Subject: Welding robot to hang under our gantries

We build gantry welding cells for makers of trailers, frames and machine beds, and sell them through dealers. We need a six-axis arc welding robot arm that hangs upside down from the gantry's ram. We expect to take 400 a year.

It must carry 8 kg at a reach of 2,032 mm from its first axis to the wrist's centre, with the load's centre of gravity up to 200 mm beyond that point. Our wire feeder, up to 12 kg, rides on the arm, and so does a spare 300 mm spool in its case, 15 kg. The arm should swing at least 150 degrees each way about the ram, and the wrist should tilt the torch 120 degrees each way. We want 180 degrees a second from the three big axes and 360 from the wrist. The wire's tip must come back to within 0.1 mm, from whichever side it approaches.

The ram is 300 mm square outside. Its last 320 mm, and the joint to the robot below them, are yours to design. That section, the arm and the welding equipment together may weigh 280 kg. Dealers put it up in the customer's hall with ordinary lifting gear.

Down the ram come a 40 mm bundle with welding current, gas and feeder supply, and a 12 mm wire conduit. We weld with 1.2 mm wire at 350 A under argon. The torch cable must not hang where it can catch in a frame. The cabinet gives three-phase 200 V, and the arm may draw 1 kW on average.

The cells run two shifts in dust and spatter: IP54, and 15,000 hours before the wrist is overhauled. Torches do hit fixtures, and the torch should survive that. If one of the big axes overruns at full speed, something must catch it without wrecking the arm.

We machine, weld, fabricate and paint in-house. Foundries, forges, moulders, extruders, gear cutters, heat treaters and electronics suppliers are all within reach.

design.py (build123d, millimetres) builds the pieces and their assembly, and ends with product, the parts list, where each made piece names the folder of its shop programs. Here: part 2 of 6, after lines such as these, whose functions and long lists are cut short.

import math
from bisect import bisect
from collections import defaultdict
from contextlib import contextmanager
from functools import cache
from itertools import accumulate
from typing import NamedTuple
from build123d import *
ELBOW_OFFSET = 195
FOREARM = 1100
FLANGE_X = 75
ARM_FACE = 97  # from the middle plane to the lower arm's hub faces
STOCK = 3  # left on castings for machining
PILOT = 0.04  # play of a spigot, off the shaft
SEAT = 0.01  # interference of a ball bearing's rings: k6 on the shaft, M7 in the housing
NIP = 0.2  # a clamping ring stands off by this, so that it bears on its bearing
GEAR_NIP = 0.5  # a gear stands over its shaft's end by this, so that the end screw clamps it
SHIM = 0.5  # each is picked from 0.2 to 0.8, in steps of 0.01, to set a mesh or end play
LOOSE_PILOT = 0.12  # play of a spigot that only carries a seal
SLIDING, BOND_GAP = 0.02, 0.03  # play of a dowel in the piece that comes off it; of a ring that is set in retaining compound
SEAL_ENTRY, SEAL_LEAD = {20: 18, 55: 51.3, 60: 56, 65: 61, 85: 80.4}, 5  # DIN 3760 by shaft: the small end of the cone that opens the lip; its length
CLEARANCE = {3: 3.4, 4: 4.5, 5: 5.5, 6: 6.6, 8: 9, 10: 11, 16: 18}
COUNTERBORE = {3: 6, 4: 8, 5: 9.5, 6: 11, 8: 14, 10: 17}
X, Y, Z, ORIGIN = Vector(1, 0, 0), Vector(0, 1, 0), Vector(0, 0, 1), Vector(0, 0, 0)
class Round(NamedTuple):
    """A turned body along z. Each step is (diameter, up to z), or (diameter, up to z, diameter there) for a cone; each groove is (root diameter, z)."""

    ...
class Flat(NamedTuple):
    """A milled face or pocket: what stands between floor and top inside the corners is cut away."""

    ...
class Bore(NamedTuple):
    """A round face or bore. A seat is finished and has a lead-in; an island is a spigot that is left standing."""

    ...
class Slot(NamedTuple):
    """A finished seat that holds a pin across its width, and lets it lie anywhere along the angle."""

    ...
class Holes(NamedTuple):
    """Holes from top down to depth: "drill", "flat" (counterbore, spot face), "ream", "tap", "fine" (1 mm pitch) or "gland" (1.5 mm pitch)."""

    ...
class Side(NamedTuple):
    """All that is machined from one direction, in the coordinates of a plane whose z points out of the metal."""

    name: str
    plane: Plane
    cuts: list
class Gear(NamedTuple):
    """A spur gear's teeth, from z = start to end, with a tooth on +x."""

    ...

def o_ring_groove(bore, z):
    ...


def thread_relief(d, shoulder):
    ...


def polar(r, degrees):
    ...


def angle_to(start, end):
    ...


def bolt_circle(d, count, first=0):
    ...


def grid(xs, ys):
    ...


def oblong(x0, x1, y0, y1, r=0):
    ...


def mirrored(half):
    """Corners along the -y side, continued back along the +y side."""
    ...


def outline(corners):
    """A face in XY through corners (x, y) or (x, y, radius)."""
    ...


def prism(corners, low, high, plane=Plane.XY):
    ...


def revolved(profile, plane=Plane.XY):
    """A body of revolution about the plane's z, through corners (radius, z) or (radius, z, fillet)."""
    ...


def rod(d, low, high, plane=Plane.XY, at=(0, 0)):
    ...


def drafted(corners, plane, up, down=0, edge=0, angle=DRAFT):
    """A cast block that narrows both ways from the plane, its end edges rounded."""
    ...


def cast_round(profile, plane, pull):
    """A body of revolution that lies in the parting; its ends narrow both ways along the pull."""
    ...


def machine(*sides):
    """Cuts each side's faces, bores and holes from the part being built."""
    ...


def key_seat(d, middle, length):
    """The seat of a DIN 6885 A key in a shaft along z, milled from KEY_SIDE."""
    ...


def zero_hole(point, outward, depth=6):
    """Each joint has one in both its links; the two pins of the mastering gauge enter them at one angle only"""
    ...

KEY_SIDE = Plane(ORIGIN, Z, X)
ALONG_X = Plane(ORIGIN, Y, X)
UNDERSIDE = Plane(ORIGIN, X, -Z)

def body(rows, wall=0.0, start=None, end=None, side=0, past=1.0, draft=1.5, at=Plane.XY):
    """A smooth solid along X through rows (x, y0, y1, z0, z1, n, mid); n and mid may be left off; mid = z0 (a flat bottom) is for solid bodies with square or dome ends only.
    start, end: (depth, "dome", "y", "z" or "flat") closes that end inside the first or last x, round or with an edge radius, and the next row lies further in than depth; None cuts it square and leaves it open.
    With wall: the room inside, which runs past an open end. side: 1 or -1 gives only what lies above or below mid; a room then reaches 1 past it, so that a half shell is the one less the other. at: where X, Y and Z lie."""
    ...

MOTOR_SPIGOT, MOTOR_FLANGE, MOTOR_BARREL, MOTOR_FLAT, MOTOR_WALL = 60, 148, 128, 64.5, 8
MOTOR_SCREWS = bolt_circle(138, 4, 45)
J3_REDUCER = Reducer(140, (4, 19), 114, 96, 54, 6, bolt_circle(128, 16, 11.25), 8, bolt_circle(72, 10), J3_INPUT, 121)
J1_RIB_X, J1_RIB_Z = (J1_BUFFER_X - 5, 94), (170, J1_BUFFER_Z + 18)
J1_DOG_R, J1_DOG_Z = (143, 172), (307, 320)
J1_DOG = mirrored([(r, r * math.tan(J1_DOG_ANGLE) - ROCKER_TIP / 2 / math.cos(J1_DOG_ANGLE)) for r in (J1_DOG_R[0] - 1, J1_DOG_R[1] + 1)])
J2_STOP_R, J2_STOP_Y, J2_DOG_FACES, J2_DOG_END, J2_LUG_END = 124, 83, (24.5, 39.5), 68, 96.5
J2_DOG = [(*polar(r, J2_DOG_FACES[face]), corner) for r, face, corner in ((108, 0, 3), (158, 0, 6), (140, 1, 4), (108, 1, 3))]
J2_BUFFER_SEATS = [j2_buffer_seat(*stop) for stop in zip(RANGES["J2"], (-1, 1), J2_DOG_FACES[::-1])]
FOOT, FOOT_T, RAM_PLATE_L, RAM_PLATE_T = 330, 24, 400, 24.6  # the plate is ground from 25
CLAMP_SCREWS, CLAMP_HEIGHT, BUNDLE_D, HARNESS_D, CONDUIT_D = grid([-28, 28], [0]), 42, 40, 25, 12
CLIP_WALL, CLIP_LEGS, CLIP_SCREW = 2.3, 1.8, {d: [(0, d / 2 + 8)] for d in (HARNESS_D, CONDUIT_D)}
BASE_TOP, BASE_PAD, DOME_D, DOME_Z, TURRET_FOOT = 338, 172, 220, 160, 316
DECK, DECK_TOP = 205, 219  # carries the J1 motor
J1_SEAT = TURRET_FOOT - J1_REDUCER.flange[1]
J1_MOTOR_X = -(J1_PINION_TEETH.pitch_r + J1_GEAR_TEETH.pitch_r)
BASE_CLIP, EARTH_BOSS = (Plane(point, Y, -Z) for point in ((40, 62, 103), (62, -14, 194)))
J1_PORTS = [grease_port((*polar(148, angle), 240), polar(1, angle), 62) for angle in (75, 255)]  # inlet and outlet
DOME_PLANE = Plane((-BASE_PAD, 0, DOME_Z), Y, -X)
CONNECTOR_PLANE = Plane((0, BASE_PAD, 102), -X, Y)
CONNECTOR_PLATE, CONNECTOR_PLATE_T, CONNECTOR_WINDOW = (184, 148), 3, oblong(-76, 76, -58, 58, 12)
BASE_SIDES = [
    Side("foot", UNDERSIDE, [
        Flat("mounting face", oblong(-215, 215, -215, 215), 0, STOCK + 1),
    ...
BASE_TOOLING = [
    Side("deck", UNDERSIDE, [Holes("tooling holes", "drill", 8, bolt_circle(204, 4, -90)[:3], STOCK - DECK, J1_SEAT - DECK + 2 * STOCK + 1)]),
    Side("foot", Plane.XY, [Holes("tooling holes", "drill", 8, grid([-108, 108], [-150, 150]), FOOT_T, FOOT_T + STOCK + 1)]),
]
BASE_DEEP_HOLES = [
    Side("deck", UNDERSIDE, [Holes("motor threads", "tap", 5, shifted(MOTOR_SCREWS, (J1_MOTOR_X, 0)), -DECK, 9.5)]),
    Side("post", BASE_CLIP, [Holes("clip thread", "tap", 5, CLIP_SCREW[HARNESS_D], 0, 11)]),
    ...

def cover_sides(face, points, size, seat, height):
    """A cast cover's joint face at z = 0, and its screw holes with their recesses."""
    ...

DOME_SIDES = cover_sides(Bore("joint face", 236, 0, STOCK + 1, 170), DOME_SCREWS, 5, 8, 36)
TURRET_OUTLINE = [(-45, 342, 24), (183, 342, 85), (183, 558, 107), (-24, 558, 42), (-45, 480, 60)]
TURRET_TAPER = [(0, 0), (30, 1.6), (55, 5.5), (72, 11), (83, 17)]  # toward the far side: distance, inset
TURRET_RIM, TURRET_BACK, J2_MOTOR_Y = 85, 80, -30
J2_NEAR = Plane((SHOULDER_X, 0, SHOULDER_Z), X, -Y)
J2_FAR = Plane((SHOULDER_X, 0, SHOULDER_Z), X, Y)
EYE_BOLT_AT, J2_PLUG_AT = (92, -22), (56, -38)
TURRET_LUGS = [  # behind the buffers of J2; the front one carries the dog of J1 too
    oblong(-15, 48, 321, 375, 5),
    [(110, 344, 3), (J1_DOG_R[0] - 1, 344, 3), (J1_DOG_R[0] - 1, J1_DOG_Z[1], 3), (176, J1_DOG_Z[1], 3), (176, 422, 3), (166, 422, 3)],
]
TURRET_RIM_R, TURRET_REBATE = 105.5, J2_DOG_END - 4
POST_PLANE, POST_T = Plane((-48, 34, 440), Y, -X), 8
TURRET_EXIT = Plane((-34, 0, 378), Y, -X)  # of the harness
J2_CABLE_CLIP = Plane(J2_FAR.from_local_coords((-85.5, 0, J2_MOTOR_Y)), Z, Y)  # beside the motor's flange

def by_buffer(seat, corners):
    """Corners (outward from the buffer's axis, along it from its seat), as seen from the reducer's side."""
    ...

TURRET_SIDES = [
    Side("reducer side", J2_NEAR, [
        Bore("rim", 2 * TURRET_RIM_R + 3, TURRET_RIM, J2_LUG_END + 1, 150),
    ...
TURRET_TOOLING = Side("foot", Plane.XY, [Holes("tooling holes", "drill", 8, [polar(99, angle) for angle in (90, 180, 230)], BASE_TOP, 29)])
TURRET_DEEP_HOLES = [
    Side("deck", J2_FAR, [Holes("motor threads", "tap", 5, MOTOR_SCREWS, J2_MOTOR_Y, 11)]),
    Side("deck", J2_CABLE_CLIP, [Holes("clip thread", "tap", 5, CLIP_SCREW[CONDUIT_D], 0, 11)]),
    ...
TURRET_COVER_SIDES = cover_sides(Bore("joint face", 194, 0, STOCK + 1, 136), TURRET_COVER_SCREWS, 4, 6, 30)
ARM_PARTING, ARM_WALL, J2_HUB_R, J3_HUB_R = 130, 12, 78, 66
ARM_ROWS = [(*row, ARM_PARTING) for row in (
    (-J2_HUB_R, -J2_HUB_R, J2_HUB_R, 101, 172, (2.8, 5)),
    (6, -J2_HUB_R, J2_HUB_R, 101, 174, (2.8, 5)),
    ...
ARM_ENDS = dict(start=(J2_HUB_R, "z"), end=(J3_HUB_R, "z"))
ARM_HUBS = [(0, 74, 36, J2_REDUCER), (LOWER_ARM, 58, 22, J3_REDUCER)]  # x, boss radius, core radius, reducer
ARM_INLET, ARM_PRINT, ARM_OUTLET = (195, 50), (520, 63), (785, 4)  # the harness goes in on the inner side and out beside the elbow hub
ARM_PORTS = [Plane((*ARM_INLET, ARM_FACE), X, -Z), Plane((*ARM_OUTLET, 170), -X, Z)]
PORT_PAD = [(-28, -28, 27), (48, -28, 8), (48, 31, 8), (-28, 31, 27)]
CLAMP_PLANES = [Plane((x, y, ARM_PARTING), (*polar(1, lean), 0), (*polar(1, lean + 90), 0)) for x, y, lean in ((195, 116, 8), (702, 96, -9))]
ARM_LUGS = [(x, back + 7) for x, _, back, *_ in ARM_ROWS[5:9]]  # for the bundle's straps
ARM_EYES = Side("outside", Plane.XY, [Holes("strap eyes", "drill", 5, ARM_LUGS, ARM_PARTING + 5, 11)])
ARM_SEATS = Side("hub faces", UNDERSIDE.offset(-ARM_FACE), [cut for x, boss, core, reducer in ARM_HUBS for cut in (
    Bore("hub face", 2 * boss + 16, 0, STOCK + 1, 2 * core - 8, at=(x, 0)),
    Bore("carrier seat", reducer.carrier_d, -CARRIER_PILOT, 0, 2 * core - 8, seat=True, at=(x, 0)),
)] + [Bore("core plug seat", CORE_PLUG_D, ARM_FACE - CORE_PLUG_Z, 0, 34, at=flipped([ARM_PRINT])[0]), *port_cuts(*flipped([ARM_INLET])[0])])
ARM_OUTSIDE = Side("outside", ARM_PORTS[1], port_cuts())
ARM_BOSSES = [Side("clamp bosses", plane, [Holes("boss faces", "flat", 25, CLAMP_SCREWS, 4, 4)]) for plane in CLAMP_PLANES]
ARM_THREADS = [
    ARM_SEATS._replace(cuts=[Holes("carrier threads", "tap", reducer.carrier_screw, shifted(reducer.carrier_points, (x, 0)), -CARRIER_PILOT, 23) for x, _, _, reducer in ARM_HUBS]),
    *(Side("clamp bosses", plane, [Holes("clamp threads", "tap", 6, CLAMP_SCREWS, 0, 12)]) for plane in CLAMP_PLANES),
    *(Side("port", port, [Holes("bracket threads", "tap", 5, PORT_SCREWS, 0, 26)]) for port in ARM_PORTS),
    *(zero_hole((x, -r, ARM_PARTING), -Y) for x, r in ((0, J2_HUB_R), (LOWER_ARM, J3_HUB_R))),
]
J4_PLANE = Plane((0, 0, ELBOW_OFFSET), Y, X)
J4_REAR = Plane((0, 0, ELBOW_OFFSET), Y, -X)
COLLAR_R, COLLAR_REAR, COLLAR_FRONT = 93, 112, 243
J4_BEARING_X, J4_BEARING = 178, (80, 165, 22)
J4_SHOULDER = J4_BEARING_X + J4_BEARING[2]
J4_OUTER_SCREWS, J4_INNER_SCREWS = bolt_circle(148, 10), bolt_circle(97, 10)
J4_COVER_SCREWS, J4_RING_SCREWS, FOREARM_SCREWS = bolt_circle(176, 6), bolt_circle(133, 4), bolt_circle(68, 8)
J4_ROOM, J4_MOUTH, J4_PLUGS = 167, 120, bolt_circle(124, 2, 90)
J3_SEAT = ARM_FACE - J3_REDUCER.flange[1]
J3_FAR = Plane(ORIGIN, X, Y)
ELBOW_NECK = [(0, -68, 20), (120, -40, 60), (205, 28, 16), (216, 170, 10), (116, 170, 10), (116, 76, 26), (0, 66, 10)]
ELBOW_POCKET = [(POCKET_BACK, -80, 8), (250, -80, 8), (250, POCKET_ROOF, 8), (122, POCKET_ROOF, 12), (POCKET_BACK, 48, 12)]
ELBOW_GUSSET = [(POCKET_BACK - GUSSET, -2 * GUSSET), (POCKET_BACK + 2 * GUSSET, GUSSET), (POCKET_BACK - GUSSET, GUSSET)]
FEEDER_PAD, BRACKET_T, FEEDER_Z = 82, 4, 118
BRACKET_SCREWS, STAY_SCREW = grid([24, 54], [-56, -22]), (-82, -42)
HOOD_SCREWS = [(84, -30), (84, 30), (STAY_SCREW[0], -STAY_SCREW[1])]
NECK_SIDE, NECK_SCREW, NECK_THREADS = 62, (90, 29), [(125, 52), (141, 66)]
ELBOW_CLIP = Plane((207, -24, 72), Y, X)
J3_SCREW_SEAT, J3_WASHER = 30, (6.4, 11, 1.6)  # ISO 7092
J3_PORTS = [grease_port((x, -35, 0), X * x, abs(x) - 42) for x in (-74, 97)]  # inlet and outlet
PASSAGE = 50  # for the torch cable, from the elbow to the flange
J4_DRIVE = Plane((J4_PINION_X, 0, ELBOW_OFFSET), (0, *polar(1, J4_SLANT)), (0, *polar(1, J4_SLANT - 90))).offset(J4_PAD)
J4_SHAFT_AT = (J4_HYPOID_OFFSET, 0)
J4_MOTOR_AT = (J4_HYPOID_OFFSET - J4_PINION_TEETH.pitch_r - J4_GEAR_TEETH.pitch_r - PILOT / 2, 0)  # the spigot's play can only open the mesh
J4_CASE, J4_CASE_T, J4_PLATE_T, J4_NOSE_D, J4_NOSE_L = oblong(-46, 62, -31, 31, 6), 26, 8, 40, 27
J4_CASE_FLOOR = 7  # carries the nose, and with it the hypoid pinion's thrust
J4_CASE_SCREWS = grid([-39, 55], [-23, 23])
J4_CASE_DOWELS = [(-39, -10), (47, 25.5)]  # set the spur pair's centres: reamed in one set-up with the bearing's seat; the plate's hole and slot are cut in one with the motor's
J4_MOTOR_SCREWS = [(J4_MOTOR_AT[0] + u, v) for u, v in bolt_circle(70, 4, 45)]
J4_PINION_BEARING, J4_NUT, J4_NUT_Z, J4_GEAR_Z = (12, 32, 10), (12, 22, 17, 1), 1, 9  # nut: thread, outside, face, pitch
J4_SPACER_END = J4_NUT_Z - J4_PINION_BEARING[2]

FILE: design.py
J4_SPACER = Round(J4_PINION_BEARING[2] - J4_NOSE_L, [(17, J4_SPACER_END)], [(12.1, J4_SPACER_END)], 0.3)
FOREARM_REAR, FOREARM_PILOT, GUIDE_D, GUIDE_WALL, GUIDE_END = 259, 57, 55, 2, 850
GUIDE_WINDOW_X, GUIDE_WINDOW = 720, 30
GUIDE_SIDES = [Side("window", Plane.XZ, [Holes("way for the wrist's leads", "drill", GUIDE_WINDOW, [(GUIDE_WINDOW_X, 0)], GUIDE_D / 2, 10)])]
J4_FRONT_SEAL, J4_REAR_SEAL = (85, 105, 10), (65, 80, 8)
J4_HUB_D, J4_SLEEVE_D = J4_FRONT_SEAL[0], J4_REAR_SEAL[0]
J4_HUB_TRACK = [(J4_HUB_D, FOREARM_REAR - SEAL_LEAD), (J4_HUB_D, FOREARM_REAR, SEAL_ENTRY[J4_HUB_D])]
J4_HUB = Round(J4_SHOULDER - 6, [(80 - PILOT, J4_SHOULDER), (110, J4_SHOULDER + 7), *J4_HUB_TRACK, (FOREARM_PILOT - PILOT, FOREARM_REAR + 4)], [(PASSAGE + 1, FOREARM_REAR + 4)])
J4_HUB_SIDES = [Side("rear", UNDERSIDE, [
    Holes("bearing screw holes", "drill", CLEARANCE[5], J4_INNER_SCREWS, -J4_SHOULDER, 7),
    Holes("forearm screw holes", "drill", CLEARANCE[6], FOREARM_SCREWS, -J4_HUB.start, FOREARM_REAR - J4_HUB.start),
])]
J4_WHEEL_FACE, J4_WHEEL_WEB, J4_WHEEL_BACK = 156, 164, 172
SLEEVE_REAR, CABLE_BUSH_D, CABLE_BUSH_PRESS = COLLAR_REAR - 8, 55, 0.08
J4_SLEEVE = Round(
    SLEEVE_REAR,
    [(SEAL_ENTRY[J4_SLEEVE_D], SLEEVE_REAR + SEAL_LEAD, J4_SLEEVE_D), (J4_SLEEVE_D, 162), (80 - PILOT, J4_WHEEL_BACK + SHIM), (110, J4_BEARING_X), (80 - PILOT, J4_BEARING_X + 5)],
    [(CABLE_BUSH_D, SLEEVE_REAR + 16), (PASSAGE + 1, J4_BEARING_X + 5)],
)
CABLE_BUSH = Round(  # its bell mouth keeps the cables off the sleeve's edge; an O-ring holds it once the press fit has crept
    SLEEVE_REAR - 4,
    [(62, SLEEVE_REAR), (CABLE_BUSH_D + CABLE_BUSH_PRESS, SLEEVE_REAR + 15)],
    [(PASSAGE + 7, SLEEVE_REAR + 1, PASSAGE), (PASSAGE, SLEEVE_REAR + 15)],
    grooves=o_ring_groove(CABLE_BUSH_D, SLEEVE_REAR + 10),
)
J4_SLEEVE_SIDES = [Side("front", Plane.XY, [Holes("screw holes", "drill", CLEARANCE[5], J4_INNER_SCREWS, J4_BEARING_X, 6)])]
J4_COVER = Round(COLLAR_REAR - 8, [(2 * COLLAR_R - 1, COLLAR_REAR), (J4_ROOM - LOOSE_PILOT, COLLAR_REAR + 6)], [(J4_SLEEVE_D + 4, COLLAR_REAR - 5), (J4_REAR_SEAL[1], COLLAR_REAR + 6)], grooves=o_ring_groove(J4_ROOM, COLLAR_REAR + 3))
J4_COVER_SIDES = [Side("outside", UNDERSIDE.offset(-J4_COVER.start), [
    Holes("screw holes", "drill", CLEARANCE[4], J4_COVER_SCREWS, 0, 8),
    Holes("grease ports", "fine", 10, J4_PLUGS, 0, 16),
])]
J4_RING = Round(COLLAR_FRONT - 6, [(J4_MOUTH - LOOSE_PILOT, COLLAR_FRONT), (144, FOREARM_REAR - 2)], [(J4_FRONT_SEAL[1], COLLAR_FRONT + 7), (J4_HUB_D + 2, FOREARM_REAR - 2)], grooves=o_ring_groove(J4_MOUTH, COLLAR_FRONT - 3))
J4_RING_SIDES = [Side("front", Plane.XY.offset(J4_RING.end), [
    Holes("counterbores", "flat", COUNTERBORE[4], J4_RING_SCREWS, 0, 6),
    Holes("screw holes", "drill", CLEARANCE[4], J4_RING_SCREWS, -6, 8),
])]
ELBOW_SIDES = [
    Side("reducer side", Plane.XZ, [
        Flat("reducer face", oblong(-115, 100, -100, 100, 25), J3_SEAT, J3_SEAT + STOCK + 1),
        Bore("J3 reducer seat", J3_REDUCER.spigot_d, 41, J3_SEAT, 80, seat=True),
        Holes("stay thread", "tap", 6, [STAY_SCREW], J3_SEAT, 14),
    ]),
    Side("motor side", J3_FAR, [
        Flat("motor and hood face", oblong(-115, 96, -88, 100, 11), 0, 16),
        Flat("feeder pad", oblong(-80, 84, -FEEDER_PAD - 22, -FEEDER_PAD, 10.5), -J3_SEAT - 1, 16),
        Bore("J3 motor spigot", MOTOR_SPIGOT, -12, 0, 44, seat=True),
        Holes("counterbores", "flat", J3_WASHER[1] + 0.5, J3_REDUCER.case_points, 0, J3_SCREW_SEAT),
        Holes("reducer screw holes", "drill", 7, J3_REDUCER.case_points, -J3_SCREW_SEAT, J3_SEAT - J3_SCREW_SEAT),
        Holes("motor threads", "tap", 5, MOTOR_SCREWS, 0, 14),
        Holes("hood threads", "tap", 4, HOOD_SCREWS, 0, 12),
    ]),
    Side("collar's rear", J4_REAR, [
        Bore("cover face", 2 * COLLAR_R + 10, -COLLAR_REAR, -COLLAR_REAR + 7, 150),
        Bore("gear room", J4_ROOM, -J4_BEARING_X, -COLLAR_REAR, 150, seat=True),
        Bore("J4 bearing seat", J4_BEARING[1] + PILOT, -J4_SHOULDER, -J4_BEARING_X, 108, seat=True),
        Bore("relief under the inner ring", 134, -J4_SHOULDER - 2, -J4_SHOULDER, 108),
        Holes("cover threads", "tap", 4, J4_COVER_SCREWS, -COLLAR_REAR, 10),
    ]),
    Side("collar's front", J4_PLANE, [
        Bore("seal ring face", 170, COLLAR_FRONT, COLLAR_FRONT + 7, 108),
        Bore("seal ring seat", J4_MOUTH, COLLAR_FRONT - 7, COLLAR_FRONT, 108, seat=True),
        Holes("seal ring threads", "tap", 4, J4_RING_SCREWS, COLLAR_FRONT, 10),
        Flat("clip seat", oblong(ELBOW_CLIP.origin.Y - 16, ELBOW_CLIP.origin.Y + 16, -128, -92, 10), ELBOW_CLIP.origin.X, ELBOW_CLIP.origin.X + 5),
    ]),
    Side("J4 drive pad", J4_DRIVE, [
        Flat("drive face", oblong(-49, 80, -44, 44, 11), 0, 16),
        Bore("drive housing seat", J4_NOSE_D, -50, 0, seat=True, at=J4_SHAFT_AT),
        Holes("drive housing threads", "tap", 5, J4_CASE_SCREWS, 0, 13),
    ]),
]
ELBOW_DEEP_HOLES = [
    Side("bearing shoulder", J4_REAR, [Holes("bearing threads", "tap", 5, J4_OUTER_SCREWS, -J4_SHOULDER, 15)]),
    Side("feeder pad", Plane.XY, [Holes("bracket threads", "tap", 6, BRACKET_SCREWS, FEEDER_PAD, 11)]),
    Side("neck", ELBOW_CLIP, [Holes("clip thread", "tap", 5, CLIP_SCREW[HARNESS_D], 0, 14)]),
    Side("neck's side", Plane.XZ, [Holes("equipment threads", "tap", d, points, NECK_SIDE, 14) for d, points in ((8, [NECK_SCREW]), (6, NECK_THREADS))]),
    *J3_PORTS,
    zero_hole((0, -66, -73.5), -Z),
    zero_hole((168, 0, ELBOW_OFFSET + 106), Z),
]
J4_CASE_SIDES = [
    Side("nose", UNDERSIDE, [
        Bore("joint face round the nose", 180, 0, J4_NOSE_L, at=J4_SHAFT_AT, island=J4_NOSE_D - PILOT),
        Bore("front bearing seat", J4_PINION_BEARING[1] - SEAT, -J4_SPACER.start - SHIM, J4_NOSE_L, seat=True, at=J4_SHAFT_AT),
    ]),
    Side("gear side", Plane.XY, [
        Bore("wheel room", 50, J4_CASE_FLOOR, J4_CASE_T, at=J4_SHAFT_AT),
        Bore("pinion room", 30, J4_CASE_FLOOR, J4_CASE_T, at=J4_MOTOR_AT),
        Bore("room for the pinion's end screw", 18, 1.5, J4_CASE_FLOOR, at=J4_MOTOR_AT),
        Bore("rear bearing seat", J4_PINION_BEARING[1] - SEAT, J4_SPACER.end - SHIM, J4_CASE_FLOOR, seat=True, at=J4_SHAFT_AT),
        Holes("shaft way", "flat", 24, [J4_SHAFT_AT], J4_SPACER.end, 9),
        Holes("screw holes", "drill", CLEARANCE[5], J4_CASE_SCREWS, J4_CASE_T, J4_CASE_T),
        Holes("dowel holes", "ream", 4, J4_CASE_DOWELS, J4_CASE_T, 10),
    ]),
]
J4_PLATE_SIDES = [Side("motor side", Plane.XY.offset(J4_PLATE_T), [
    Bore("seat for the 50 mm spigot of a 60 mm servo flange", 50, -J4_PLATE_T - 0.5, 0, 46, seat=True, at=J4_MOTOR_AT),
    Holes("screw holes", "drill", CLEARANCE[5], J4_CASE_SCREWS, 0, J4_PLATE_T),
    Holes("dowel hole", "ream", 4 + SLIDING, J4_CASE_DOWELS[:1], 0, J4_PLATE_T + 1),
    Slot("dowel slot", 4 + SLIDING, -J4_PLATE_T - 0.5, 0, J4_CASE_DOWELS[1], angle_to(*J4_CASE_DOWELS)),
    Holes("motor threads", "tap", 4, J4_MOTOR_SCREWS, 0, J4_PLATE_T + 1.5),
])]
HOOD, HOOD_CORNER, HOOD_HEIGHT, HOOD_WALL = 143, 42, 122, 4.5
HOOD_SEAT, HOOD_OUTSIDE, HOOD_INSIDE = (oblong(*(inset - HOOD / 2, HOOD / 2 - inset) * 2, HOOD_CORNER - inset) for inset in (-1, 0, HOOD_WALL))
HOOD_LUGS = [oblong(*sorted((x / 2, x + math.copysign(8, x))), y - 9, y + 9, 7) for x, y in HOOD_SCREWS]
HOOD_SPOUT, HOOD_WAY, HOOD_SOCKET = oblong(38, 79, 36, 63, 3), oblong(40, 71, 41, 58.5, 2), Plane((77, 50, 20), Y, X)
HOOD_PLUG_END = 68
HOOD_SOCKET_SIDE = Side("spout", HOOD_SOCKET, [Holes("spot face", "flat", 24, [(0, 0)], 3, 3), Holes("socket thread", "gland", 16, [(0, 0)], 0, 10)])
HOOD_SIDES = cover_sides(Flat("joint face", oblong(-120, 125, -105, 105), 0, STOCK + 1), HOOD_SCREWS, 4, 6, 10)

# ---------------------------------------------------------------- Forearm and wrist housing
TUBE_R, TUBE_WALL, FOREARM_FRONT, WRIST_REAR, COVER_Y, COVER_H, COVER_END = 55, 8, 955, 958, 88, 30, 942
BOX_ROWS = [
    (650, -100, 12, -52, 52, 3, 0),
    (672, -115, 20, -63, 63, 4, 0),
    (810, -115, 14, -63, 63, 4, 0),
    (890, -115, -16, -57, 57, 5, 0),
    (FOREARM_FRONT + 6, -114, -30, -50, 50, 5, 0),
]
TUBE_BEAD = [(TUBE_R, 596, 100), (TUBE_R + 2.5, 634, 8), (TUBE_R, 643, 8)]  # the tube swells where it meets the box
TUBE_PLAN = [(200, -90), (932, -90), (790, 60), (200, 60)]  # the tube ends on a slant, where the torch cable comes out
BOX_PLAN = [(651, 60), (651, -COVER_Y - 4), (COVER_END - 4, -COVER_Y - 4), (COVER_END - 4, -150), (FOREARM_FRONT + 4, -150), (FOREARM_FRONT + 4, 60)]
BOX_ROOM = mirrored([(674, 45, 16), (810, 46, 200), (COVER_END - 2, 42, 16)])
COVER_OUTLINE = mirrored([(657, 59, 14), (810, 61, 300), (COVER_END + 32, 52, 9)])
COVER_SCREWS = [(x, side * z) for x, z in ((668, 50), (806, 55), (928, 48)) for side in (-1, 1)]
WRIST_PINION_TEETH, WRIST_GEAR_TEETH, J5_HYPOID_RATIO, J6_HYPOID_RATIO = Gear(1, 17, 0, 10 + GEAR_NIP), Gear(1, 24, 0, 8), 45, 14
HYPOID_Y, HYPOID_OFFSET, WRIST_MOTOR_Z = -91, 14, 21
WRIST_MOTOR_Y = HYPOID_Y + math.sqrt((WRIST_PINION_TEETH.pitch_r + WRIST_GEAR_TEETH.pitch_r) ** 2 - (WRIST_MOTOR_Z - HYPOID_OFFSET) ** 2)
WRIST_SHAFTS, WRIST_MOTORS = grid([HYPOID_Y], [-HYPOID_OFFSET, HYPOID_OFFSET]), grid([WRIST_MOTOR_Y], [-WRIST_MOTOR_Z, WRIST_MOTOR_Z])
WRIST_MOTOR_SCREWS = [(y + u, z + v) for (y, z), first in zip(WRIST_MOTORS, (45, 135)) for u, v in bolt_circle(46, 2, first)]
WRIST_SCREWS = grid([-101], [-33, 33])  # from behind, under the forearm's cover
WRIST_EAR_Y, WRIST_EAR_Z, WRIST_EAR_X = -60, 51, 970  # two more go in from the front, through ears
WRIST_EAR_SCREWS = grid([WRIST_EAR_Y], [-WRIST_EAR_Z, WRIST_EAR_Z])
WRIST_DOWELS = grid([-41], [-12, 12])  # pressed into the wrist housing; motor plate and forearm slide onto them
WRIST_PLATE_SIDES = [Side("wrist side", Plane.XY.offset(WRIST_REAR - FOREARM_FRONT), [
    *(Bore("seat for the 30 mm spigot of a 40 mm servo flange", 30, -3.5, 0, 28, seat=True, at=at) for at in WRIST_MOTORS),
    Holes("dowel holes", "ream", 4 + SLIDING, WRIST_DOWELS, 0, 3.5),
])]
# Each wrist pinion runs in two tandem pairs, back to back, that a nut clamps on matched spacers; the set slides into its bore.
WRIST_GEAR_X, WRIST_THREAD_X, WRIST_POCKET_X, WRIST_SHOULDER_X = 964, 977, 983, 1052
WRIST_SHAFT_END = WRIST_GEAR_X + GEAR_NIP
WRIST_BEARING, WRIST_NUT = (10, 26, 8), (10, 18, 13.5, 0.75)
WRIST_SPACER_X = WRIST_POCKET_X + 2 * WRIST_BEARING[2], WRIST_SHOULDER_X - 2 * WRIST_BEARING[2]
WRIST_INNER_SPACER, WRIST_OUTER_SPACER = (Round(WRIST_SPACER_X[0], [(d, WRIST_SPACER_X[1])], [(bore, WRIST_SPACER_X[1])], 0.3) for bore, d in ((10.1, 14.5), (20, 25.9)))
KEEPER_X, KEEPER_T, KEEPER_EARS = WRIST_POCKET_X - SHIM, 4, grid([HYPOID_Y + 11], [-30, 30])
KEEPER_SCREWS = grid([HYPOID_Y - 10, HYPOID_Y + 10], [0]) + KEEPER_EARS
KEEPER, KEEPER_ROOM = (oblong(HYPOID_Y - r, HYPOID_Y + r, -HYPOID_OFFSET - r, HYPOID_OFFSET + r, r - 1) for r in (15, 15.5))
WRIST_PINION = Round(0, [(WRIST_PINION_TEETH.tip_d, WRIST_PINION_TEETH.end)], [(8, WRIST_PINION_TEETH.end)], 0.3)
WRIST_GEAR = Round(0, [(WRIST_GEAR_TEETH.tip_d, 8), (12.4, WRIST_THREAD_X - WRIST_GEAR_X)], [(8, WRIST_THREAD_X - WRIST_GEAR_X)], 0.3)
REARWARD = Plane(ORIGIN, Y, -X)
FOREARM_FACES = Side("cover side", Plane.XZ, [
    Flat("end wall", oblong(COVER_END - 20, COVER_END, -75, 75), COVER_Y + 4, 117),
    Flat("cover seat", oblong(640, COVER_END, -75, 75), COVER_Y, COVER_Y + 4),
    Flat("wrist face", oblong(FOREARM_FRONT, FOREARM_FRONT + 20, -75, 75), 28, 117),
])
FOREARM_SEATS = Side("rear end", REARWARD.offset(-FOREARM_REAR), [
    Bore("hub face", 2 * TUBE_R + 4, 0, STOCK + 1, 44),
    Bore("hub seat", FOREARM_PILOT, -6, 0, seat=True),
    Bore("guide tube seat", GUIDE_D + 0.2, -30, -6),
])
FOREARM_HOLES = [
    zero_hole((275, 0, TUBE_R), Z),
    Side("cover side", Plane.XZ, [Holes("cover threads", "tap", 4, COVER_SCREWS, COVER_Y, 10)]),
    FOREARM_SEATS._replace(cuts=[Holes("hub threads", "tap", 6, FOREARM_SCREWS, 0, 17)]),
    Side("front end", ALONG_X.offset(FOREARM_FRONT), [
        Holes("wrist screw holes", "drill", CLEARANCE[6], WRIST_SCREWS, 0, 14),
        Holes("ear threads", "tap", 6, WRIST_EAR_SCREWS, 0, 17),
        Holes("dowel holes", "ream", 4 + SLIDING, WRIST_DOWELS, 0, 14),
    ]),
]
FOREARM_COVER_SIDES = cover_sides(Flat("joint face", oblong(625, 975, -95, 95), 0, STOCK + 1), COVER_SCREWS, 4, 8, COVER_H + 1)
WRIST_ROWS = [
    (WRIST_REAR - 5, -114, -30, -49, 49, 5, 0),
    (980, -114, -33, -48, 48, 5, 0),
    (1015, -113, -57, -45, 45, 5, 0),
    (1060, -111, -59, -43, 43, 5, 0),
    (FOREARM, -107, -60, -41, 41, 5, 0),
]
# On J5, z runs from the wrist centre out toward the cap.
J5_PLANE = Plane((FOREARM, 0, 0), X, -Y)
WRIST_R, WRIST_INNER, WRIST_OUTER, WRIST_ROOM, J5_BEARING_Z, HEAD_SIDE = 44, 56, 108, 72, 65, 48
J5_BEARING, J6_BEARING = (30, 55, 10), (70, 86, 8)
J5_FLOOR = J5_BEARING_Z + J5_BEARING[2]
CAP_SCREWS, J5_RETAINER_SCREWS = bolt_circle(80, 6, 30), bolt_circle(63, 8, 22.5)
J5_HUB_SCREWS, J5_WHEEL_SCREWS = bolt_circle(52, 6, 30), bolt_circle(22, 6)
WRIST_PLUG_AT = (22, 0)
WRIST_SIDES = [
    Side("cap side", J5_PLANE, [
        Bore("cap face", 2 * WRIST_R + 4, WRIST_OUTER, WRIST_OUTER + 8),
        Bore("gear room", WRIST_ROOM, J5_FLOOR - NIP, WRIST_OUTER, 36, seat=True),
        Bore("J5 bearing seat", J5_BEARING[1] + SEAT, J5_BEARING_Z, J5_FLOOR - NIP, 36, seat=True),
        Bore("bearing shoulder", 49, WRIST_INNER + 5, J5_BEARING_Z, 36),
        Holes("cap threads", "tap", 3, CAP_SCREWS, WRIST_OUTER, 9),
    ]),
    Side("head side", Plane((FOREARM, 0, 0), X, Y), [
        Bore("inner face", 2 * WRIST_R + 14, -WRIST_INNER, -WRIST_INNER + 6),
        Bore("seal seat", 52, -WRIST_INNER - 7, -WRIST_INNER, 36, seat=True),
    ]),
    Side("rear", REARWARD, [
        Flat("joint face", oblong(-140, -5, -75, 75), -WRIST_REAR, -WRIST_REAR + 6),
        Holes("room for the keeper's ears", "flat", 11, KEEPER_EARS, -WRIST_REAR, KEEPER_X - WRIST_REAR),
        Flat("wheel room", KEEPER_ROOM, -KEEPER_X, -WRIST_REAR),
        *(Bore("pinion room", 22, -KEEPER_X, -WRIST_REAR, at=at) for at in WRIST_MOTORS),
        *(Bore("pinion bearing seat", WRIST_BEARING[1] + SEAT, -WRIST_SHOULDER_X - SHIM, -KEEPER_X, seat=True, at=at) for at in WRIST_SHAFTS),
        Holes("pinion ways", "flat", 16, WRIST_SHAFTS, -WRIST_SHOULDER_X, 21),
        Holes("forearm screw threads", "tap", 6, WRIST_SCREWS, -WRIST_REAR, 16),
        Holes("ear screw holes", "drill", CLEARANCE[6], WRIST_EAR_SCREWS, -WRIST_REAR, WRIST_EAR_X - WRIST_REAR + 1),
        Holes("motor threads", "tap", 4, WRIST_MOTOR_SCREWS, -WRIST_REAR, 10),
        Holes("keeper threads", "tap", 4, KEEPER_SCREWS, -KEEPER_X, 13.5),
        Holes("dowel holes", "ream", 4, WRIST_DOWELS, -WRIST_REAR, 8),
    ]),
    Side("front", ALONG_X.offset(WRIST_EAR_X), [Holes("spot faces of the ears", "flat", 12, WRIST_EAR_SCREWS, 40, 40)]),
]
J5_ZERO = Vector(math.cos(math.radians(60)), 0, math.sin(math.radians(60)))
WRIST_DEEP_HOLES = [
    Side("gear room's floor", J5_PLANE, [Holes("retainer threads", "tap", 3, J5_RETAINER_SCREWS, J5_FLOOR - NIP, 9)]),
    zero_hole(J5_ZERO * WRIST_R + (FOREARM, -63, 0), J5_ZERO, 5),
]
J6_HUB_BEARING, CAP_BEARING, J6_SHANK = (15, 28, 7), (12, 24, 6), 14  # of the cross shaft
CAP_BEARING_Z, CAP_FACE = WRIST_OUTER - 3, WRIST_OUTER + 8
CAP_BEARING_END = CAP_BEARING_Z + CAP_BEARING[2]
WRIST_CAP = Round(  # the boss in its middle covers the cross shaft's end screw
    WRIST_OUTER - 6,
    [(WRIST_ROOM - PILOT, WRIST_OUTER), (2 * WRIST_R, WRIST_OUTER + 4), (2 * WRIST_R, CAP_FACE, 2 * WRIST_R - 10), (28, CAP_FACE + 4, 24)],
    grooves=o_ring_groove(WRIST_ROOM, WRIST_OUTER - 3),
)
WRIST_CAP_SIDES = [
    Side("inside", UNDERSIDE.offset(-CAP_BEARING_Z), [
        Bore("wheel room", 62, 0, CAP_BEARING_Z - WRIST_CAP.start),
        Bore("bearing seat", CAP_BEARING[1] + SEAT, -CAP_BEARING[2] - SHIM, 0, seat=True),
        Bore("room for the end screw", 18, -13, -CAP_BEARING[2] - SHIM),
    ]),
    Side("outside", Plane.XY.offset(CAP_FACE), [
        Holes("screw recesses", "flat", 9, CAP_SCREWS, 0, 5),
        Holes("screw holes", "drill", CLEARANCE[3], CAP_SCREWS, -5, 3),
        Holes("grease port", "fine", 10, [WRIST_PLUG_AT], 0, 13),
    ]),
]
J5_RETAINER, J5_RETAINER_T = (71, 47), 3
J5_PILOT = 42
J5_HUB = Round(
    HEAD_SIDE - 6,
    [(J5_PILOT - PILOT, HEAD_SIDE), (63, WRIST_INNER - 1), (35, J5_BEARING_Z), (J5_BEARING[0] - SEAT, J5_FLOOR + 3)],
    [(J6_HUB_BEARING[1] + BOND_GAP, HEAD_SIDE - 6 + J6_HUB_BEARING[2]), (23, HEAD_SIDE + 3), (J6_SHANK + 0.5, J5_FLOOR + 3)],
    grooves=o_ring_groove(J5_PILOT, HEAD_SIDE - 3),
)

J5_HUB_SIDES = [Side("wheel end", Plane.XY, [
    Holes("counterbores", "flat", COUNTERBORE[4], J5_HUB_SCREWS, WRIST_INNER - 1, 4),
    Holes("head screw holes", "drill", CLEARANCE[4], J5_HUB_SCREWS, HEAD_SIDE + 3, 3),
    Holes("wheel threads", "tap", 4, J5_WHEEL_SCREWS, J5_HUB.end, 10),
])]

# ---------------------------------------------------------------- Head, J6 and torch
J6_PINION_FLOOR = 34  # leaves a wall of 2.5 round the rear seal's seat
J6_PINION_TEETH = Gear(2, 18, J6_PINION_FLOOR + 0.5, 41)
J6_SHOULDER, J6_KEY_Z, J6_KEY, J6_KEY_ANGLES = 87, 96, 16, (0, 180)  # wheel and cap bearing slide on, and the end screw clamps both; alone, the two keys would bear 70 MPa at the peak
J6_SHAFT = Round(
    J6_PINION_TEETH.start,
    [
        (J6_PINION_TEETH.tip_d, J6_PINION_TEETH.end), (18, J5_HUB.start), (J6_HUB_BEARING[0] + SEAT, J5_HUB.start + J6_HUB_BEARING[2]),
        (J6_HUB_BEARING[0] + SEAT, J5_HUB.start + J6_HUB_BEARING[2] + 2, J6_SHANK), (J6_SHANK, J6_SHOULDER), (CAP_BEARING[0] - SEAT, CAP_BEARING_END - SHIM),
    ],
    edge=0.3,
)
J6_SHAFT_SIDES = [Side("key seat", Plane(ORIGIN, Z, (*polar(1, angle), 0)), [key_seat(CAP_BEARING[0], J6_KEY_Z, J6_KEY)]) for angle in J6_KEY_ANGLES]
J6_SHAFT_END = Side("end", Plane.XY, [Holes("end screw thread", "tap", 5, [(0, 0)], J6_SHAFT.end, 10)])
HEAD_REAR, HEAD_R, HEAD_BAND_R, J6_BEARING_X, J6_SLEEVE = 2, 46, 52, 47, 55
HEAD_FRONT = J6_BEARING_X + J6_BEARING[2]
CROWN_TEETH, CROWN_TIP, CROWN_FLANK, CROWN_ROOT = 36, 16.3, 19.5, 20.4
CROWN_RADII = range(34, 42)
CROWN_PLAY = 0.08  # takes up 0.1 of face run-out; bore and back face are ground true to the hardened teeth
CROWN = Round(CROWN_TIP, [(80, 27), (75, J6_BEARING_X - SHIM)], [(70, CROWN_ROOT + 0.4), (J6_SLEEVE, J6_BEARING_X - SHIM)], 0.3)
CROWN_SCREWS, TOOL_SCREWS, TOOL_DOWEL = bolt_circle(63, 6, 30), bolt_circle(63, 6), [polar(31.5, 15)]
CROWN_SIDES = [Side("flange side", Plane.XY, [Holes("flange screw threads", "tap", 4, CROWN_SCREWS, CROWN.end, 10)])]
J6_RING_SCREWS = bolt_circle(95, 6, 30)
HEAD_VENT = Plane((25, HEAD_SIDE, 0), X, Y)
FLANGE_REAR, FLANGE_EDGE, FLANGE_LEAD = 5.5, 0.3, 4
FLANGE = Round(  # the screws' counterbores leave room for a short front cone only; that seal goes on in view, over a fitting sleeve
    FLANGE_REAR,
    [
        (SEAL_ENTRY[J6_SLEEVE] + 2 * FLANGE_EDGE, FLANGE_REAR + FLANGE_LEAD, J6_SLEEVE - PILOT), (J6_SLEEVE - PILOT, J6_BEARING_X + NIP),
        (J6_BEARING[0] - SEAT, HEAD_FRONT), (75, FLANGE_X - 2.2), (75, FLANGE_X, 73.2),
    ],
    [(PASSAGE, FLANGE_X)],
    FLANGE_EDGE,
)
FLANGE_BUSH = Round(  # lines the flange's bore; its bell mouth keeps the torch cable off the flange's lip and the head's rim
    -2,
    [(J6_SLEEVE, FLANGE_REAR), (PASSAGE + CABLE_BUSH_PRESS, 26), (PASSAGE + CABLE_BUSH_PRESS, FLANGE_X - 6, PASSAGE - 1)],
    [(53, 1, 49), (49, 12, 45), (45, FLANGE_X - 6)],
    FLANGE_EDGE,
    o_ring_groove(PASSAGE, 21),
)
J6_ZERO = Vector(0, *polar(1, 45))
FLANGE_ZERO = zero_hole((*polar(37.5, 45), 70.5), polar(1, 45), 4)
HEAD_ZEROS = [zero_hole(J5_ZERO * 32 - Y * 43, J5_ZERO, 4), zero_hole(J6_ZERO * HEAD_BAND_R + X * 47, J6_ZERO, 4)]
J6_REAR_SEAL, J6_ROOM_X = (J6_SLEEVE, 63, 5), 13
FLANGE_SIDES = [Side("tool face", Plane.XY.offset(FLANGE_X), [
    Holes("counterbores", "flat", COUNTERBORE[4], CROWN_SCREWS, 0, 16),
    Holes("crown wheel screw holes", "drill", CLEARANCE[4], CROWN_SCREWS, -16, 12),
    Holes("tool threads", "tap", 4, TOOL_SCREWS, 0, 10),
    Holes("tool dowel hole", "ream", 4, TOOL_DOWEL, 0, 8),
])]
J6_RING = Round(HEAD_FRONT, [(2 * HEAD_BAND_R + 1, 66)], [(80, 61), (85, 66)])
J6_RING_SIDES = [Side("front", Plane.XY.offset(J6_RING.end), [
    Holes("counterbores", "flat", 7.5, J6_RING_SCREWS, 0, 4),
    Holes("screw holes", "drill", CLEARANCE[4], J6_RING_SCREWS, -4, 7),
])]
HEAD_SIDES = [
    Side("front", ALONG_X, [
        Bore("front face", 120, HEAD_FRONT - NIP, HEAD_FRONT + 6, 44),
        Bore("J6 bearing seat", J6_BEARING[1] + SEAT, J6_BEARING_X, HEAD_FRONT - NIP, 44, seat=True),
        Bore("gear room", 81, J6_ROOM_X, J6_BEARING_X, 44),
        Bore("rear seal seat", J6_REAR_SEAL[1], J6_ROOM_X - J6_REAR_SEAL[2], J6_ROOM_X, 44, seat=True),
        Bore("way for the flange", J6_SLEEVE + 1, HEAD_REAR - 3, J6_ROOM_X - J6_REAR_SEAL[2], 44),
        Holes("seal ring threads", "tap", 4, J6_RING_SCREWS, HEAD_FRONT - NIP, 10.5),
    ]),
    Side("hub side", Plane.XZ, [
        Bore("hub face", 70, HEAD_SIDE, HEAD_SIDE + 6),
        Bore("hub seat and pinion room", J5_PILOT, J6_PINION_FLOOR, HEAD_SIDE, seat=True),
        Holes("hub threads", "tap", 4, J5_HUB_SCREWS, HEAD_SIDE, 8.5),
    ]),
    Side("far side", HEAD_VENT, [Holes("spot face", "flat", 22, [(0, 0)], 4, 4), Holes("grease vent", "fine", 10, [(0, 0)], 0, 10)]),
]
MOUNT_X, MOUNT_FRONT, HOLDER_END, NECK_START = 87, 187, 272, 280
MOUNT_SCREWS = bolt_circle(68, 3, 30)
SET_SCREW_AT, CABLE_END_SCREW_AT = (264, 0), (216, 0)
SET_SCREW_SIDE = Side("neck holder", KEY_SIDE, [Holes("thread", "tap", 5, [point], top, 11) for point, top in ((SET_SCREW_AT, 17), (CABLE_END_SCREW_AT, 25))])
ADAPTER = Round(FLANGE_X - 4, [(PASSAGE - PILOT, FLANGE_X), (90, MOUNT_X)], [(40, MOUNT_X)])
ADAPTER_SIDES = [Side("front", Plane.XY.offset(MOUNT_X), [
    Holes("counterbores", "flat", COUNTERBORE[4], TOOL_SCREWS, 0, 7),
    Holes("screw holes", "drill", CLEARANCE[4], TOOL_SCREWS, -7, 5),
    Holes("dowel hole", "ream", 4, TOOL_DOWEL, 0, 13),
    Holes("mount threads", "tap", 5, MOUNT_SCREWS, 0, 14),
])]
NECK_D, NECK_WALL, NECK_CORNER, NECK_BEND, NECK_R, NECK_TAIL = 14, 2, 538, 42, 70, 40
# A stainless jacket carries the neck: when the collision mount gives way, it bears 40 MPa at its root.
# It lies on an insulating sleeve, ends short of the live metal, and is bonded into the collar
JACKET_D, JACKET_WALL, JACKET_SETBACK = 18, 1.5, 3
NECK_STRAIGHT = NECK_CORNER - NECK_R * math.tan(math.radians(NECK_BEND / 2)) - NECK_START
COUPLING = Round(
    222,
    [(14 - PILOT, 233), (16 - PILOT, HOLDER_END), (JACKET_D, 294)],
    [(8, NECK_START), (NECK_D + 0.1, 294)],
    grooves=o_ring_groove(14, 226),
)
NECK_COLLAR = Round(HOLDER_END, [(24, 294), (24, 325, 22)], [(JACKET_D + 0.1, 325)], 0.3)
JACKET_START, JACKET_TAIL = COUPLING.end + JACKET_SETBACK, NECK_TAIL - JACKET_SETBACK
# The coupling plugs into the torch cable's end: a louvred band takes the current over, an O-ring seals the gas
CONTACT_BAND, CABLE_END_WAIST = Round(235, [(17, 245)], [(15.9, 245)], 0), 25
CABLE_END = Round(
    192,
    [(29.9, CABLE_END_SCREW_AT[0] - 2.6), (CABLE_END_WAIST, CABLE_END_SCREW_AT[0] + 2.6), (29.9, 248)],
    [(8, COUPLING.start - 1), (14, 230), (14, 232, 16), (16, CONTACT_BAND.start), (17, CONTACT_BAND.end), (16, 248)],
    0.3,
)
COUPLING_FLAT = 7  # the set screw on it clocks the neck
COUPLING_SIDES = [Side("flat", KEY_SIDE, [Flat("flat", oblong(SET_SCREW_AT[0] - 4, SET_SCREW_AT[0] + 4, -12, 12, 3), COUPLING_FLAT, 9)])]
# At the torch's tip, z runs on from the neck's end.
BUSH_THREAD, NOZZLE_THREAD, BUSH_START, NOZZLE_START, BUSH_END = 14, 20, 3, 5, 30  # both of 1 mm pitch
BUSH_LIP = BUSH_END - 2  # the bush tightens on the end of the diffuser's thread
DIFFUSER = Round(-10, [(NECK_D - 2 * NECK_WALL - 0.1, 0), (BUSH_THREAD, BUSH_LIP), (12, 46)], [(5, 46)], 0.3)
DIFFUSER_SIDES = [
    Side("neck end", UNDERSIDE, [Holes("gas way round the liner", "drill", 8, [(0, 0)], -DIFFUSER.start, 45.5)]),
    Side("tip end", Plane.XY, [Holes("contact tip thread", "tap", 6, [(0, 0)], DIFFUSER.end, 9.5)]),
    *(Side("gas holes", Plane(ORIGIN, Z, across), [Holes("gas holes", "drill", 3, [(BUSH_END + 3, 0)], 6, 13)]) for across in (X, Y)),
]
NOZZLE_BUSH = Round(-8, [(24, NOZZLE_START), (NOZZLE_THREAD, BUSH_END)], [(JACKET_D + 0.2, BUSH_START), (BUSH_THREAD, BUSH_LIP), (12.1, BUSH_END)], 0.3, thread_relief(NOZZLE_THREAD, NOZZLE_START))
NOZZLE = Round(NOZZLE_START, [(24, 58), (24, 80, 20)], [(18, 58), (18, 80, 16)], 0.3)
NOZZLE_SIDES = [Side("neck end", UNDERSIDE, [Holes("thread", "fine", NOZZLE_THREAD, [(0, 0)], -NOZZLE_START, BUSH_END - NOZZLE_START + 2)])]

# ---------------------------------------------------------------- Feeder, bracket and spool holder
FEEDER_REAR, FEEDER_FRONT, FEEDER_TOP, FEEDER_NEAR, HOSE_Z = -222, -10, 338, 70, 282
FEEDER_SCREWS = grid([-200, -110], [-45, 55])
BRACKET_REAR, BRACKET_FRONT, BRACKET_FAR, TRUSS_FRONT = -235, 64, 75, -14
TRUSS = [(TRUSS_FRONT, 85, 3), (-72, 85, 3), (-72, -54, 8), (-128, -58, 10), (-228, 42, 6), (BRACKET_REAR, 70, 6)]
TRUSS_WINDOWS = [oblong(-103, -84, -28, 50, 4), [(-116, -38, 4), (-124, -38, 4), (-208, 48, 3), (-116, 50, 4)]]
SPACER = oblong(-12, BRACKET_FRONT, -70, -10)
SPACER_SIDES = [Side("top", Plane.XY, [Holes("screw holes", "drill", CLEARANCE[6], BRACKET_SCREWS, FEEDER_Z - BRACKET_T, 32)])]
SPOOL_AT, SPOOL_Y, SPOOL_R, SPOOL_PLATE_T, POST_RADIUS = (-187, 625), 230, 157, 3, 12
SPOOL_NOSE = [(-60, -143), (-240, -32, 10), (-238, -8, 4), (-274, -8, 14), (-274, 46, 14), (-140, 50)]
SPOOL_PLATE_SCREWS, SPOOL_HUB_SCREWS = [(68, -120), (50, -40)], [(-21, -32), (21, 32)]
POST_LEG = [(-100, 410, 6), (-112, 350, 8), (-146, 350, 8), (-160, 604, 12), (-116, 604, 12), (-92, 470, 6)]
POST_SPAN, POST_BEND = (410, 470), (POST_PLANE.origin.X - POST_RADIUS - POST_T, SPOOL_Y - POST_RADIUS - POST_T)


# ---------------------------------------------------------------- Castings
# A skin is the outside with its machining stock; a room is what the cores leave free, out to their prints.
@cache
def base_skin():
    parting = Plane.XY.offset(-STOCK)
    with BuildPart() as skin:
        add(drafted(oblong(-FOOT / 2, FOOT / 2, -FOOT / 2, FOOT / 2, 16), parting, FOOT_T + STOCK, edge=3))
        add(revolved([(0, 0), (162, 0), (158, 165, 300), (134, BASE_TOP + STOCK, 10), (0, BASE_TOP + STOCK)]))
        dome_pad = prism([(-116, -STOCK), (116, -STOCK), (109, DOME_Z + 113, 111), (-109, DOME_Z + 113, 111)], -190, -60, ALONG_X)
        add(dome_pad & drafted(oblong(-BASE_PAD - 6, 0, -140, 140), parting, 300, angle=1))
        add(drafted(oblong(-98, 98, 60, BASE_PAD + 6, 6), parting, 186, edge=4, angle=1.2))
        rib = drafted(oblong(*J1_RIB_X, 90, BASE_PAD - 0.5, 4), Plane.XY.offset(J1_RIB_Z[0]), J1_RIB_Z[1] - J1_RIB_Z[0], angle=1.05)
        add([rib, rib.mirror(Plane.YZ)])
    return skin.part


@cache
def base_room():
    ceiling = DECK - STOCK
    with BuildPart() as room:
        add(revolved([(0, -43), (150, -43), (152, -STOCK), (148, 165, 290), (136, 262, 8), (118, 262, 8), (116, ceiling, 4), (0, ceiling)]))
        add(prism(oblong(-200, -80, -80, 80), ceiling, 300), mode=Mode.SUBTRACT)  # metal round the pinion
        add(prism(oblong(-36, 36, 111, 170, 4), ceiling - 20, 300), mode=Mode.SUBTRACT)  # metal behind the rocker
        for port in J1_PORTS:  # webs for the grease ways
            add(prism(oblong(100, 170, -12, 12), ceiling, 300, Plane(ORIGIN, port.plane.z_dir, Z)), mode=Mode.SUBTRACT)
        add(drafted(oblong(-160, -40, -88, 88, 30), Plane.XY.offset(-STOCK), 0, 40))
        add(prism(oblong(-160, -40, -88, 88, 30), -STOCK, ceiling))
        add(rod(52, ceiling, DECK_TOP))
        add(revolved([(0, DECK_TOP), (88, DECK_TOP, 4), (88, J1_SEAT + STOCK), (110, J1_SEAT + STOCK, 3), (110, BASE_TOP + STOCK), (108, BASE_TOP + 40), (0, BASE_TOP + 40)]))
        add(rod(54, ceiling, DECK_TOP + 36, at=(J1_MOTOR_X, 0)))
        add(prism(oblong(-68, 68, DOME_Z - ceiling, 91, 40), -30, 12, DOME_PLANE))  # the J1 motor comes out here, turned on its side
        for plane, point, r in ((BASE_CLIP, CLIP_SCREW[HARNESS_D][0], 10), (EARTH_BOSS, (0, 0), 7)):
            root = plane.origin.Z - DECK
            add(plane * (Pos(point) * revolved([(0, root), (r - root / 30, root), (r, STOCK), (0, STOCK)])), mode=Mode.SUBTRACT)
        add(prism(CONNECTOR_WINDOW, -60, 9, CONNECTOR_PLANE))
    return room.part


def make_base():
    with BuildPart() as base:
        add(base_skin())
        add(base_room(), mode=Mode.SUBTRACT)
        machine(*BASE_TOOLING, *BASE_SIDES, *BASE_DEEP_HOLES)
    return base.part


def dome_skin():
    return revolved([(0, -STOCK), (DOME_D / 2, -STOCK), (DOME_D / 2 - 1, 16, 14), (64, 60, 90), (0, 67)])


def dome_room():
    return revolved([(0, -30), (93, -30), (94, -STOCK), (92, 24, 12), (62, 55, 85), (0, 62)])


def make_dome():
    with BuildPart() as dome:
        add(dome_skin())
        add(dome_room(), mode=Mode.SUBTRACT)
        machine(*DOME_SIDES)
    return dome.part


@cache
def turret_skin():
    edge = outline(TURRET_OUTLINE).outer_wire()
    rear, front = J2_BUFFER_SEATS
    sweep = by_buffer(rear, [(19, 22), (19, 2), (-60, 2)]) + by_buffer(front, [(-60, 2), (80, 2)]) + [(200, 160), (-200, 160), (-200, -109)]
    rim = revolved([(0, TURRET_REBATE - 1), (TURRET_RIM_R, TURRET_REBATE - 1), (TURRET_RIM_R - 1.3, 120), (0, 120)], J2_NEAR)
    dog_way = drafted(sweep, J2_NEAR.offset(112), 0, 112 - TURRET_REBATE) - rim
    with BuildPart() as skin:
        add(drafted(TURRET_OUTLINE, Plane.XZ, TURRET_RIM + STOCK))
        add(Solid.make_loft([Plane.XZ.offset(-y) * (edge.offset_2d(-inset) if inset else edge) for y, inset in TURRET_TAPER]))
        add(cast_round([(0, TURRET_FOOT - 5.5), (110, TURRET_FOOT - 5.5), (110, 331, 3), (80, 338, 14), (70, 385, 30), (30, 412), (0, 414)], Plane.XY, Y))
        add(drafted(oblong(-53, -20, 408, 472, 5), Plane.XZ, 6, 62, edge=3))
        add([drafted(lug, Plane.XZ, J2_LUG_END, 22) for lug in TURRET_LUGS])
        add(drafted(oblong(*J1_DOG_R, J1_DOG_Z[0], 340, 2), Plane.XZ, 20, 20) & prism(J1_DOG, J1_DOG_Z[0] - 1, 341))
        add(dog_way, mode=Mode.SUBTRACT)
    return skin.part


@cache
def turret_room():
    deck = J2_MOTOR_Y + STOCK
    with BuildPart() as room:
        motor_room = [(26, J2_MOTOR_Y - 1), (54, J2_MOTOR_Y - 1), (55, deck), (94, deck, 10), (94, 30, 40), (77, 66), (77, TURRET_BACK + STOCK), (75, 120), (0, 120)]
        add(revolved([(0, -125), (78, -125), (80, -TURRET_RIM - STOCK), (80, -39, 3), (26, -39), *motor_room], J2_FAR))
        add(prism(oblong(EYE_BOLT_AT[0] - 15, EYE_BOLT_AT[0] + 15, deck - 8, EYE_BOLT_AT[1] + 15, 6), 528, 550), mode=Mode.SUBTRACT)  # metal for the eye bolt
        add(cast_round([(0, TURRET_FOOT - 45), (25.5, TURRET_FOOT - 45), (25.5, 420, 20), (0, 420)], Plane.XY, Y))
        add(cast_round(oblong(0, 19, TURRET_EXIT.origin.X, 94), TURRET_EXIT, Y))
        add(prism(oblong(-58, 30, -11, 9.5, 5), -2, 26, J2_CABLE_CLIP))  # way for the J2 cable and its clip
    return room.part


def make_turret():
    with BuildPart() as turret:
        add(turret_skin())
        add(turret_room(), mode=Mode.SUBTRACT)
        machine(TURRET_TOOLING, *TURRET_SIDES, *TURRET_DEEP_HOLES)
    return turret.part


def turret_cover_skin():
    return revolved([(0, -STOCK), (89, -STOCK), (88, 9, 5), (68, 45, 16), (0, 46)])


def turret_cover_room():
    return revolved([(0, -30), (75, -30), (76, -STOCK), (75, 22, 8), (64, 40, 11), (0, 41)])


def make_turret_cover():
    with BuildPart() as cover:
        add(turret_cover_skin())
        add(turret_cover_room(), mode=Mode.SUBTRACT)
        machine(*TURRET_COVER_SIDES)
    return cover.part


@cache
def lower_arm_skin():
    with BuildPart() as skin:
        add(body(ARM_ROWS, **ARM_ENDS))
        for x, boss, _, _ in ARM_HUBS:
            add(revolved([(0, ARM_FACE - STOCK), (boss, ARM_FACE - STOCK), (boss + 1, ARM_PARTING - 4), (0, ARM_PARTING - 4)], Plane((x, 0, 0))))
        add([drafted(oblong(x - 10, x + 10, y - 18, y + 6, 5), Plane.XY.offset(ARM_PARTING), 5, 5) for x, y in ARM_LUGS])
        add(drafted(J2_DOG, Plane.XY.offset(ARM_PARTING), 0, ARM_PARTING - J2_DOG_END))
        add(drafted(J2_DOG, Plane.XY.offset(ARM_PARTING), 10, angle=10))
        add([drafted(PORT_PAD, port.offset(-20), 20 + STOCK) for port in ARM_PORTS])
        for plane in CLAMP_PLANES:
            add([plane * (Pos(at) * revolved([(0, -18), (12, -18), (9, 2), (0, 3)])) for at in CLAMP_SCREWS])
    return skin.part


def lower_arm_prints():
    inner = [((x, 0), core) for x, _, core, _ in ARM_HUBS] + [(ARM_INLET, 19), (ARM_PRINT, 20)]
    prints = [revolved([(0, 60), (r - 2, 60), (r + 1, 148, 6), (0, 148)], Plane((*at, 0))) for at, r in inner]
    return [*prints, revolved([(0, 140), (19.5, 140), (17.9, 205), (0, 205)], Plane((*ARM_OUTLET, 0)))]


@cache
def lower_arm_room():
    with BuildPart() as room:
        add(body(ARM_ROWS, ARM_WALL, **ARM_ENDS))
        for x, boss, _, _ in ARM_HUBS:  # metal for the carrier screws
            add(revolved([(0, 90), (boss, 90), (boss - 2, 134, 5), (0, 134)], Plane((x, 0, 0))), mode=Mode.SUBTRACT)
        add(prism(J2_DOG, 90, 190), mode=Mode.SUBTRACT)  # the dog runs on through to the outer wall
        add(lower_arm_prints())
    return room.part


def make_lower_arm():
    with BuildPart() as arm:
        add(lower_arm_skin())
        add(lower_arm_room(), mode=Mode.SUBTRACT)
        machine(ARM_EYES, ARM_OUTSIDE, ARM_SEATS, *ARM_BOSSES, *ARM_THREADS)
    return arm.part


@cache
def elbow_skin():
    collar = [(0, COLLAR_REAR - 5.5), (COLLAR_R, COLLAR_REAR - 5.5), (COLLAR_R, 200, 70), (72, COLLAR_FRONT + 6), (0, COLLAR_FRONT + 6)]
    heel, toe = (J4_DRIVE.from_local_coords((u, 0, STOCK)) for u in (-66, 67))
    drive_boss = prism([(heel.Y, heel.Z), (toe.Y, toe.Z, 5), (76, 240), (heel.Y, 240)], 100, 200, ALONG_X)
    with BuildPart() as skin:
        add(cast_round(collar, J4_PLANE, Y))
        add(drafted(ELBOW_NECK, Plane.XZ, NECK_SIDE, 14, edge=6))
        add(revolved([(0, -STOCK), (75, -STOCK), (75.2, 0), (73, J3_SEAT + STOCK), (0, J3_SEAT + STOCK)], Plane.XZ))
        add([drafted(seat, J3_FAR, STOCK, 8) for seat in (HOOD_SEAT, HOOD_SPOUT)])
        add(drafted(oblong(-57, 72, 10, FEEDER_PAD + 5, 4), Plane.XZ, J3_SEAT + STOCK, STOCK))
        add(drafted(oblong(-95, -40, -54, -30, 10), Plane.XZ, J3_SEAT + STOCK, STOCK))  # lug for the bracket's stay and the hood
        add(drafted(oblong(133, 179, 270, ELBOW_OFFSET + 106, 6), Plane.XZ, 24, 24, edge=3))  # equipment pad
        add(drive_boss & drafted(oblong(111, 182, 40, 300), Plane.XZ, 20, 130, angle=1.2))
    return skin.part


@cache
def elbow_room():
    with BuildPart() as room:
        add(cast_round([(0, 79), (80, 79), (80, J4_SHOULDER - STOCK, 3), (57, J4_SHOULDER - STOCK), (57, 285), (0, 285)], J4_PLANE, Y))
        add(revolved([(0, -50), (25, -50), (27, 11), (45, 11, 5), (45, 44), (54, 44, 3), (54, J3_SEAT + STOCK), (52, 120), (0, 120)], Plane.XZ))
        add(drafted(ELBOW_POCKET, Plane.XZ, 51, 3, edge=2.5))  # cable pocket
        add(prism(ELBOW_GUSSET, -90, 90), mode=Mode.SUBTRACT)
    return room.part


def make_elbow():
    with BuildPart() as elbow:
        add(elbow_skin())
        add(elbow_room(), mode=Mode.SUBTRACT)
        machine(*ELBOW_SIDES, *ELBOW_DEEP_HOLES)
    return elbow.part
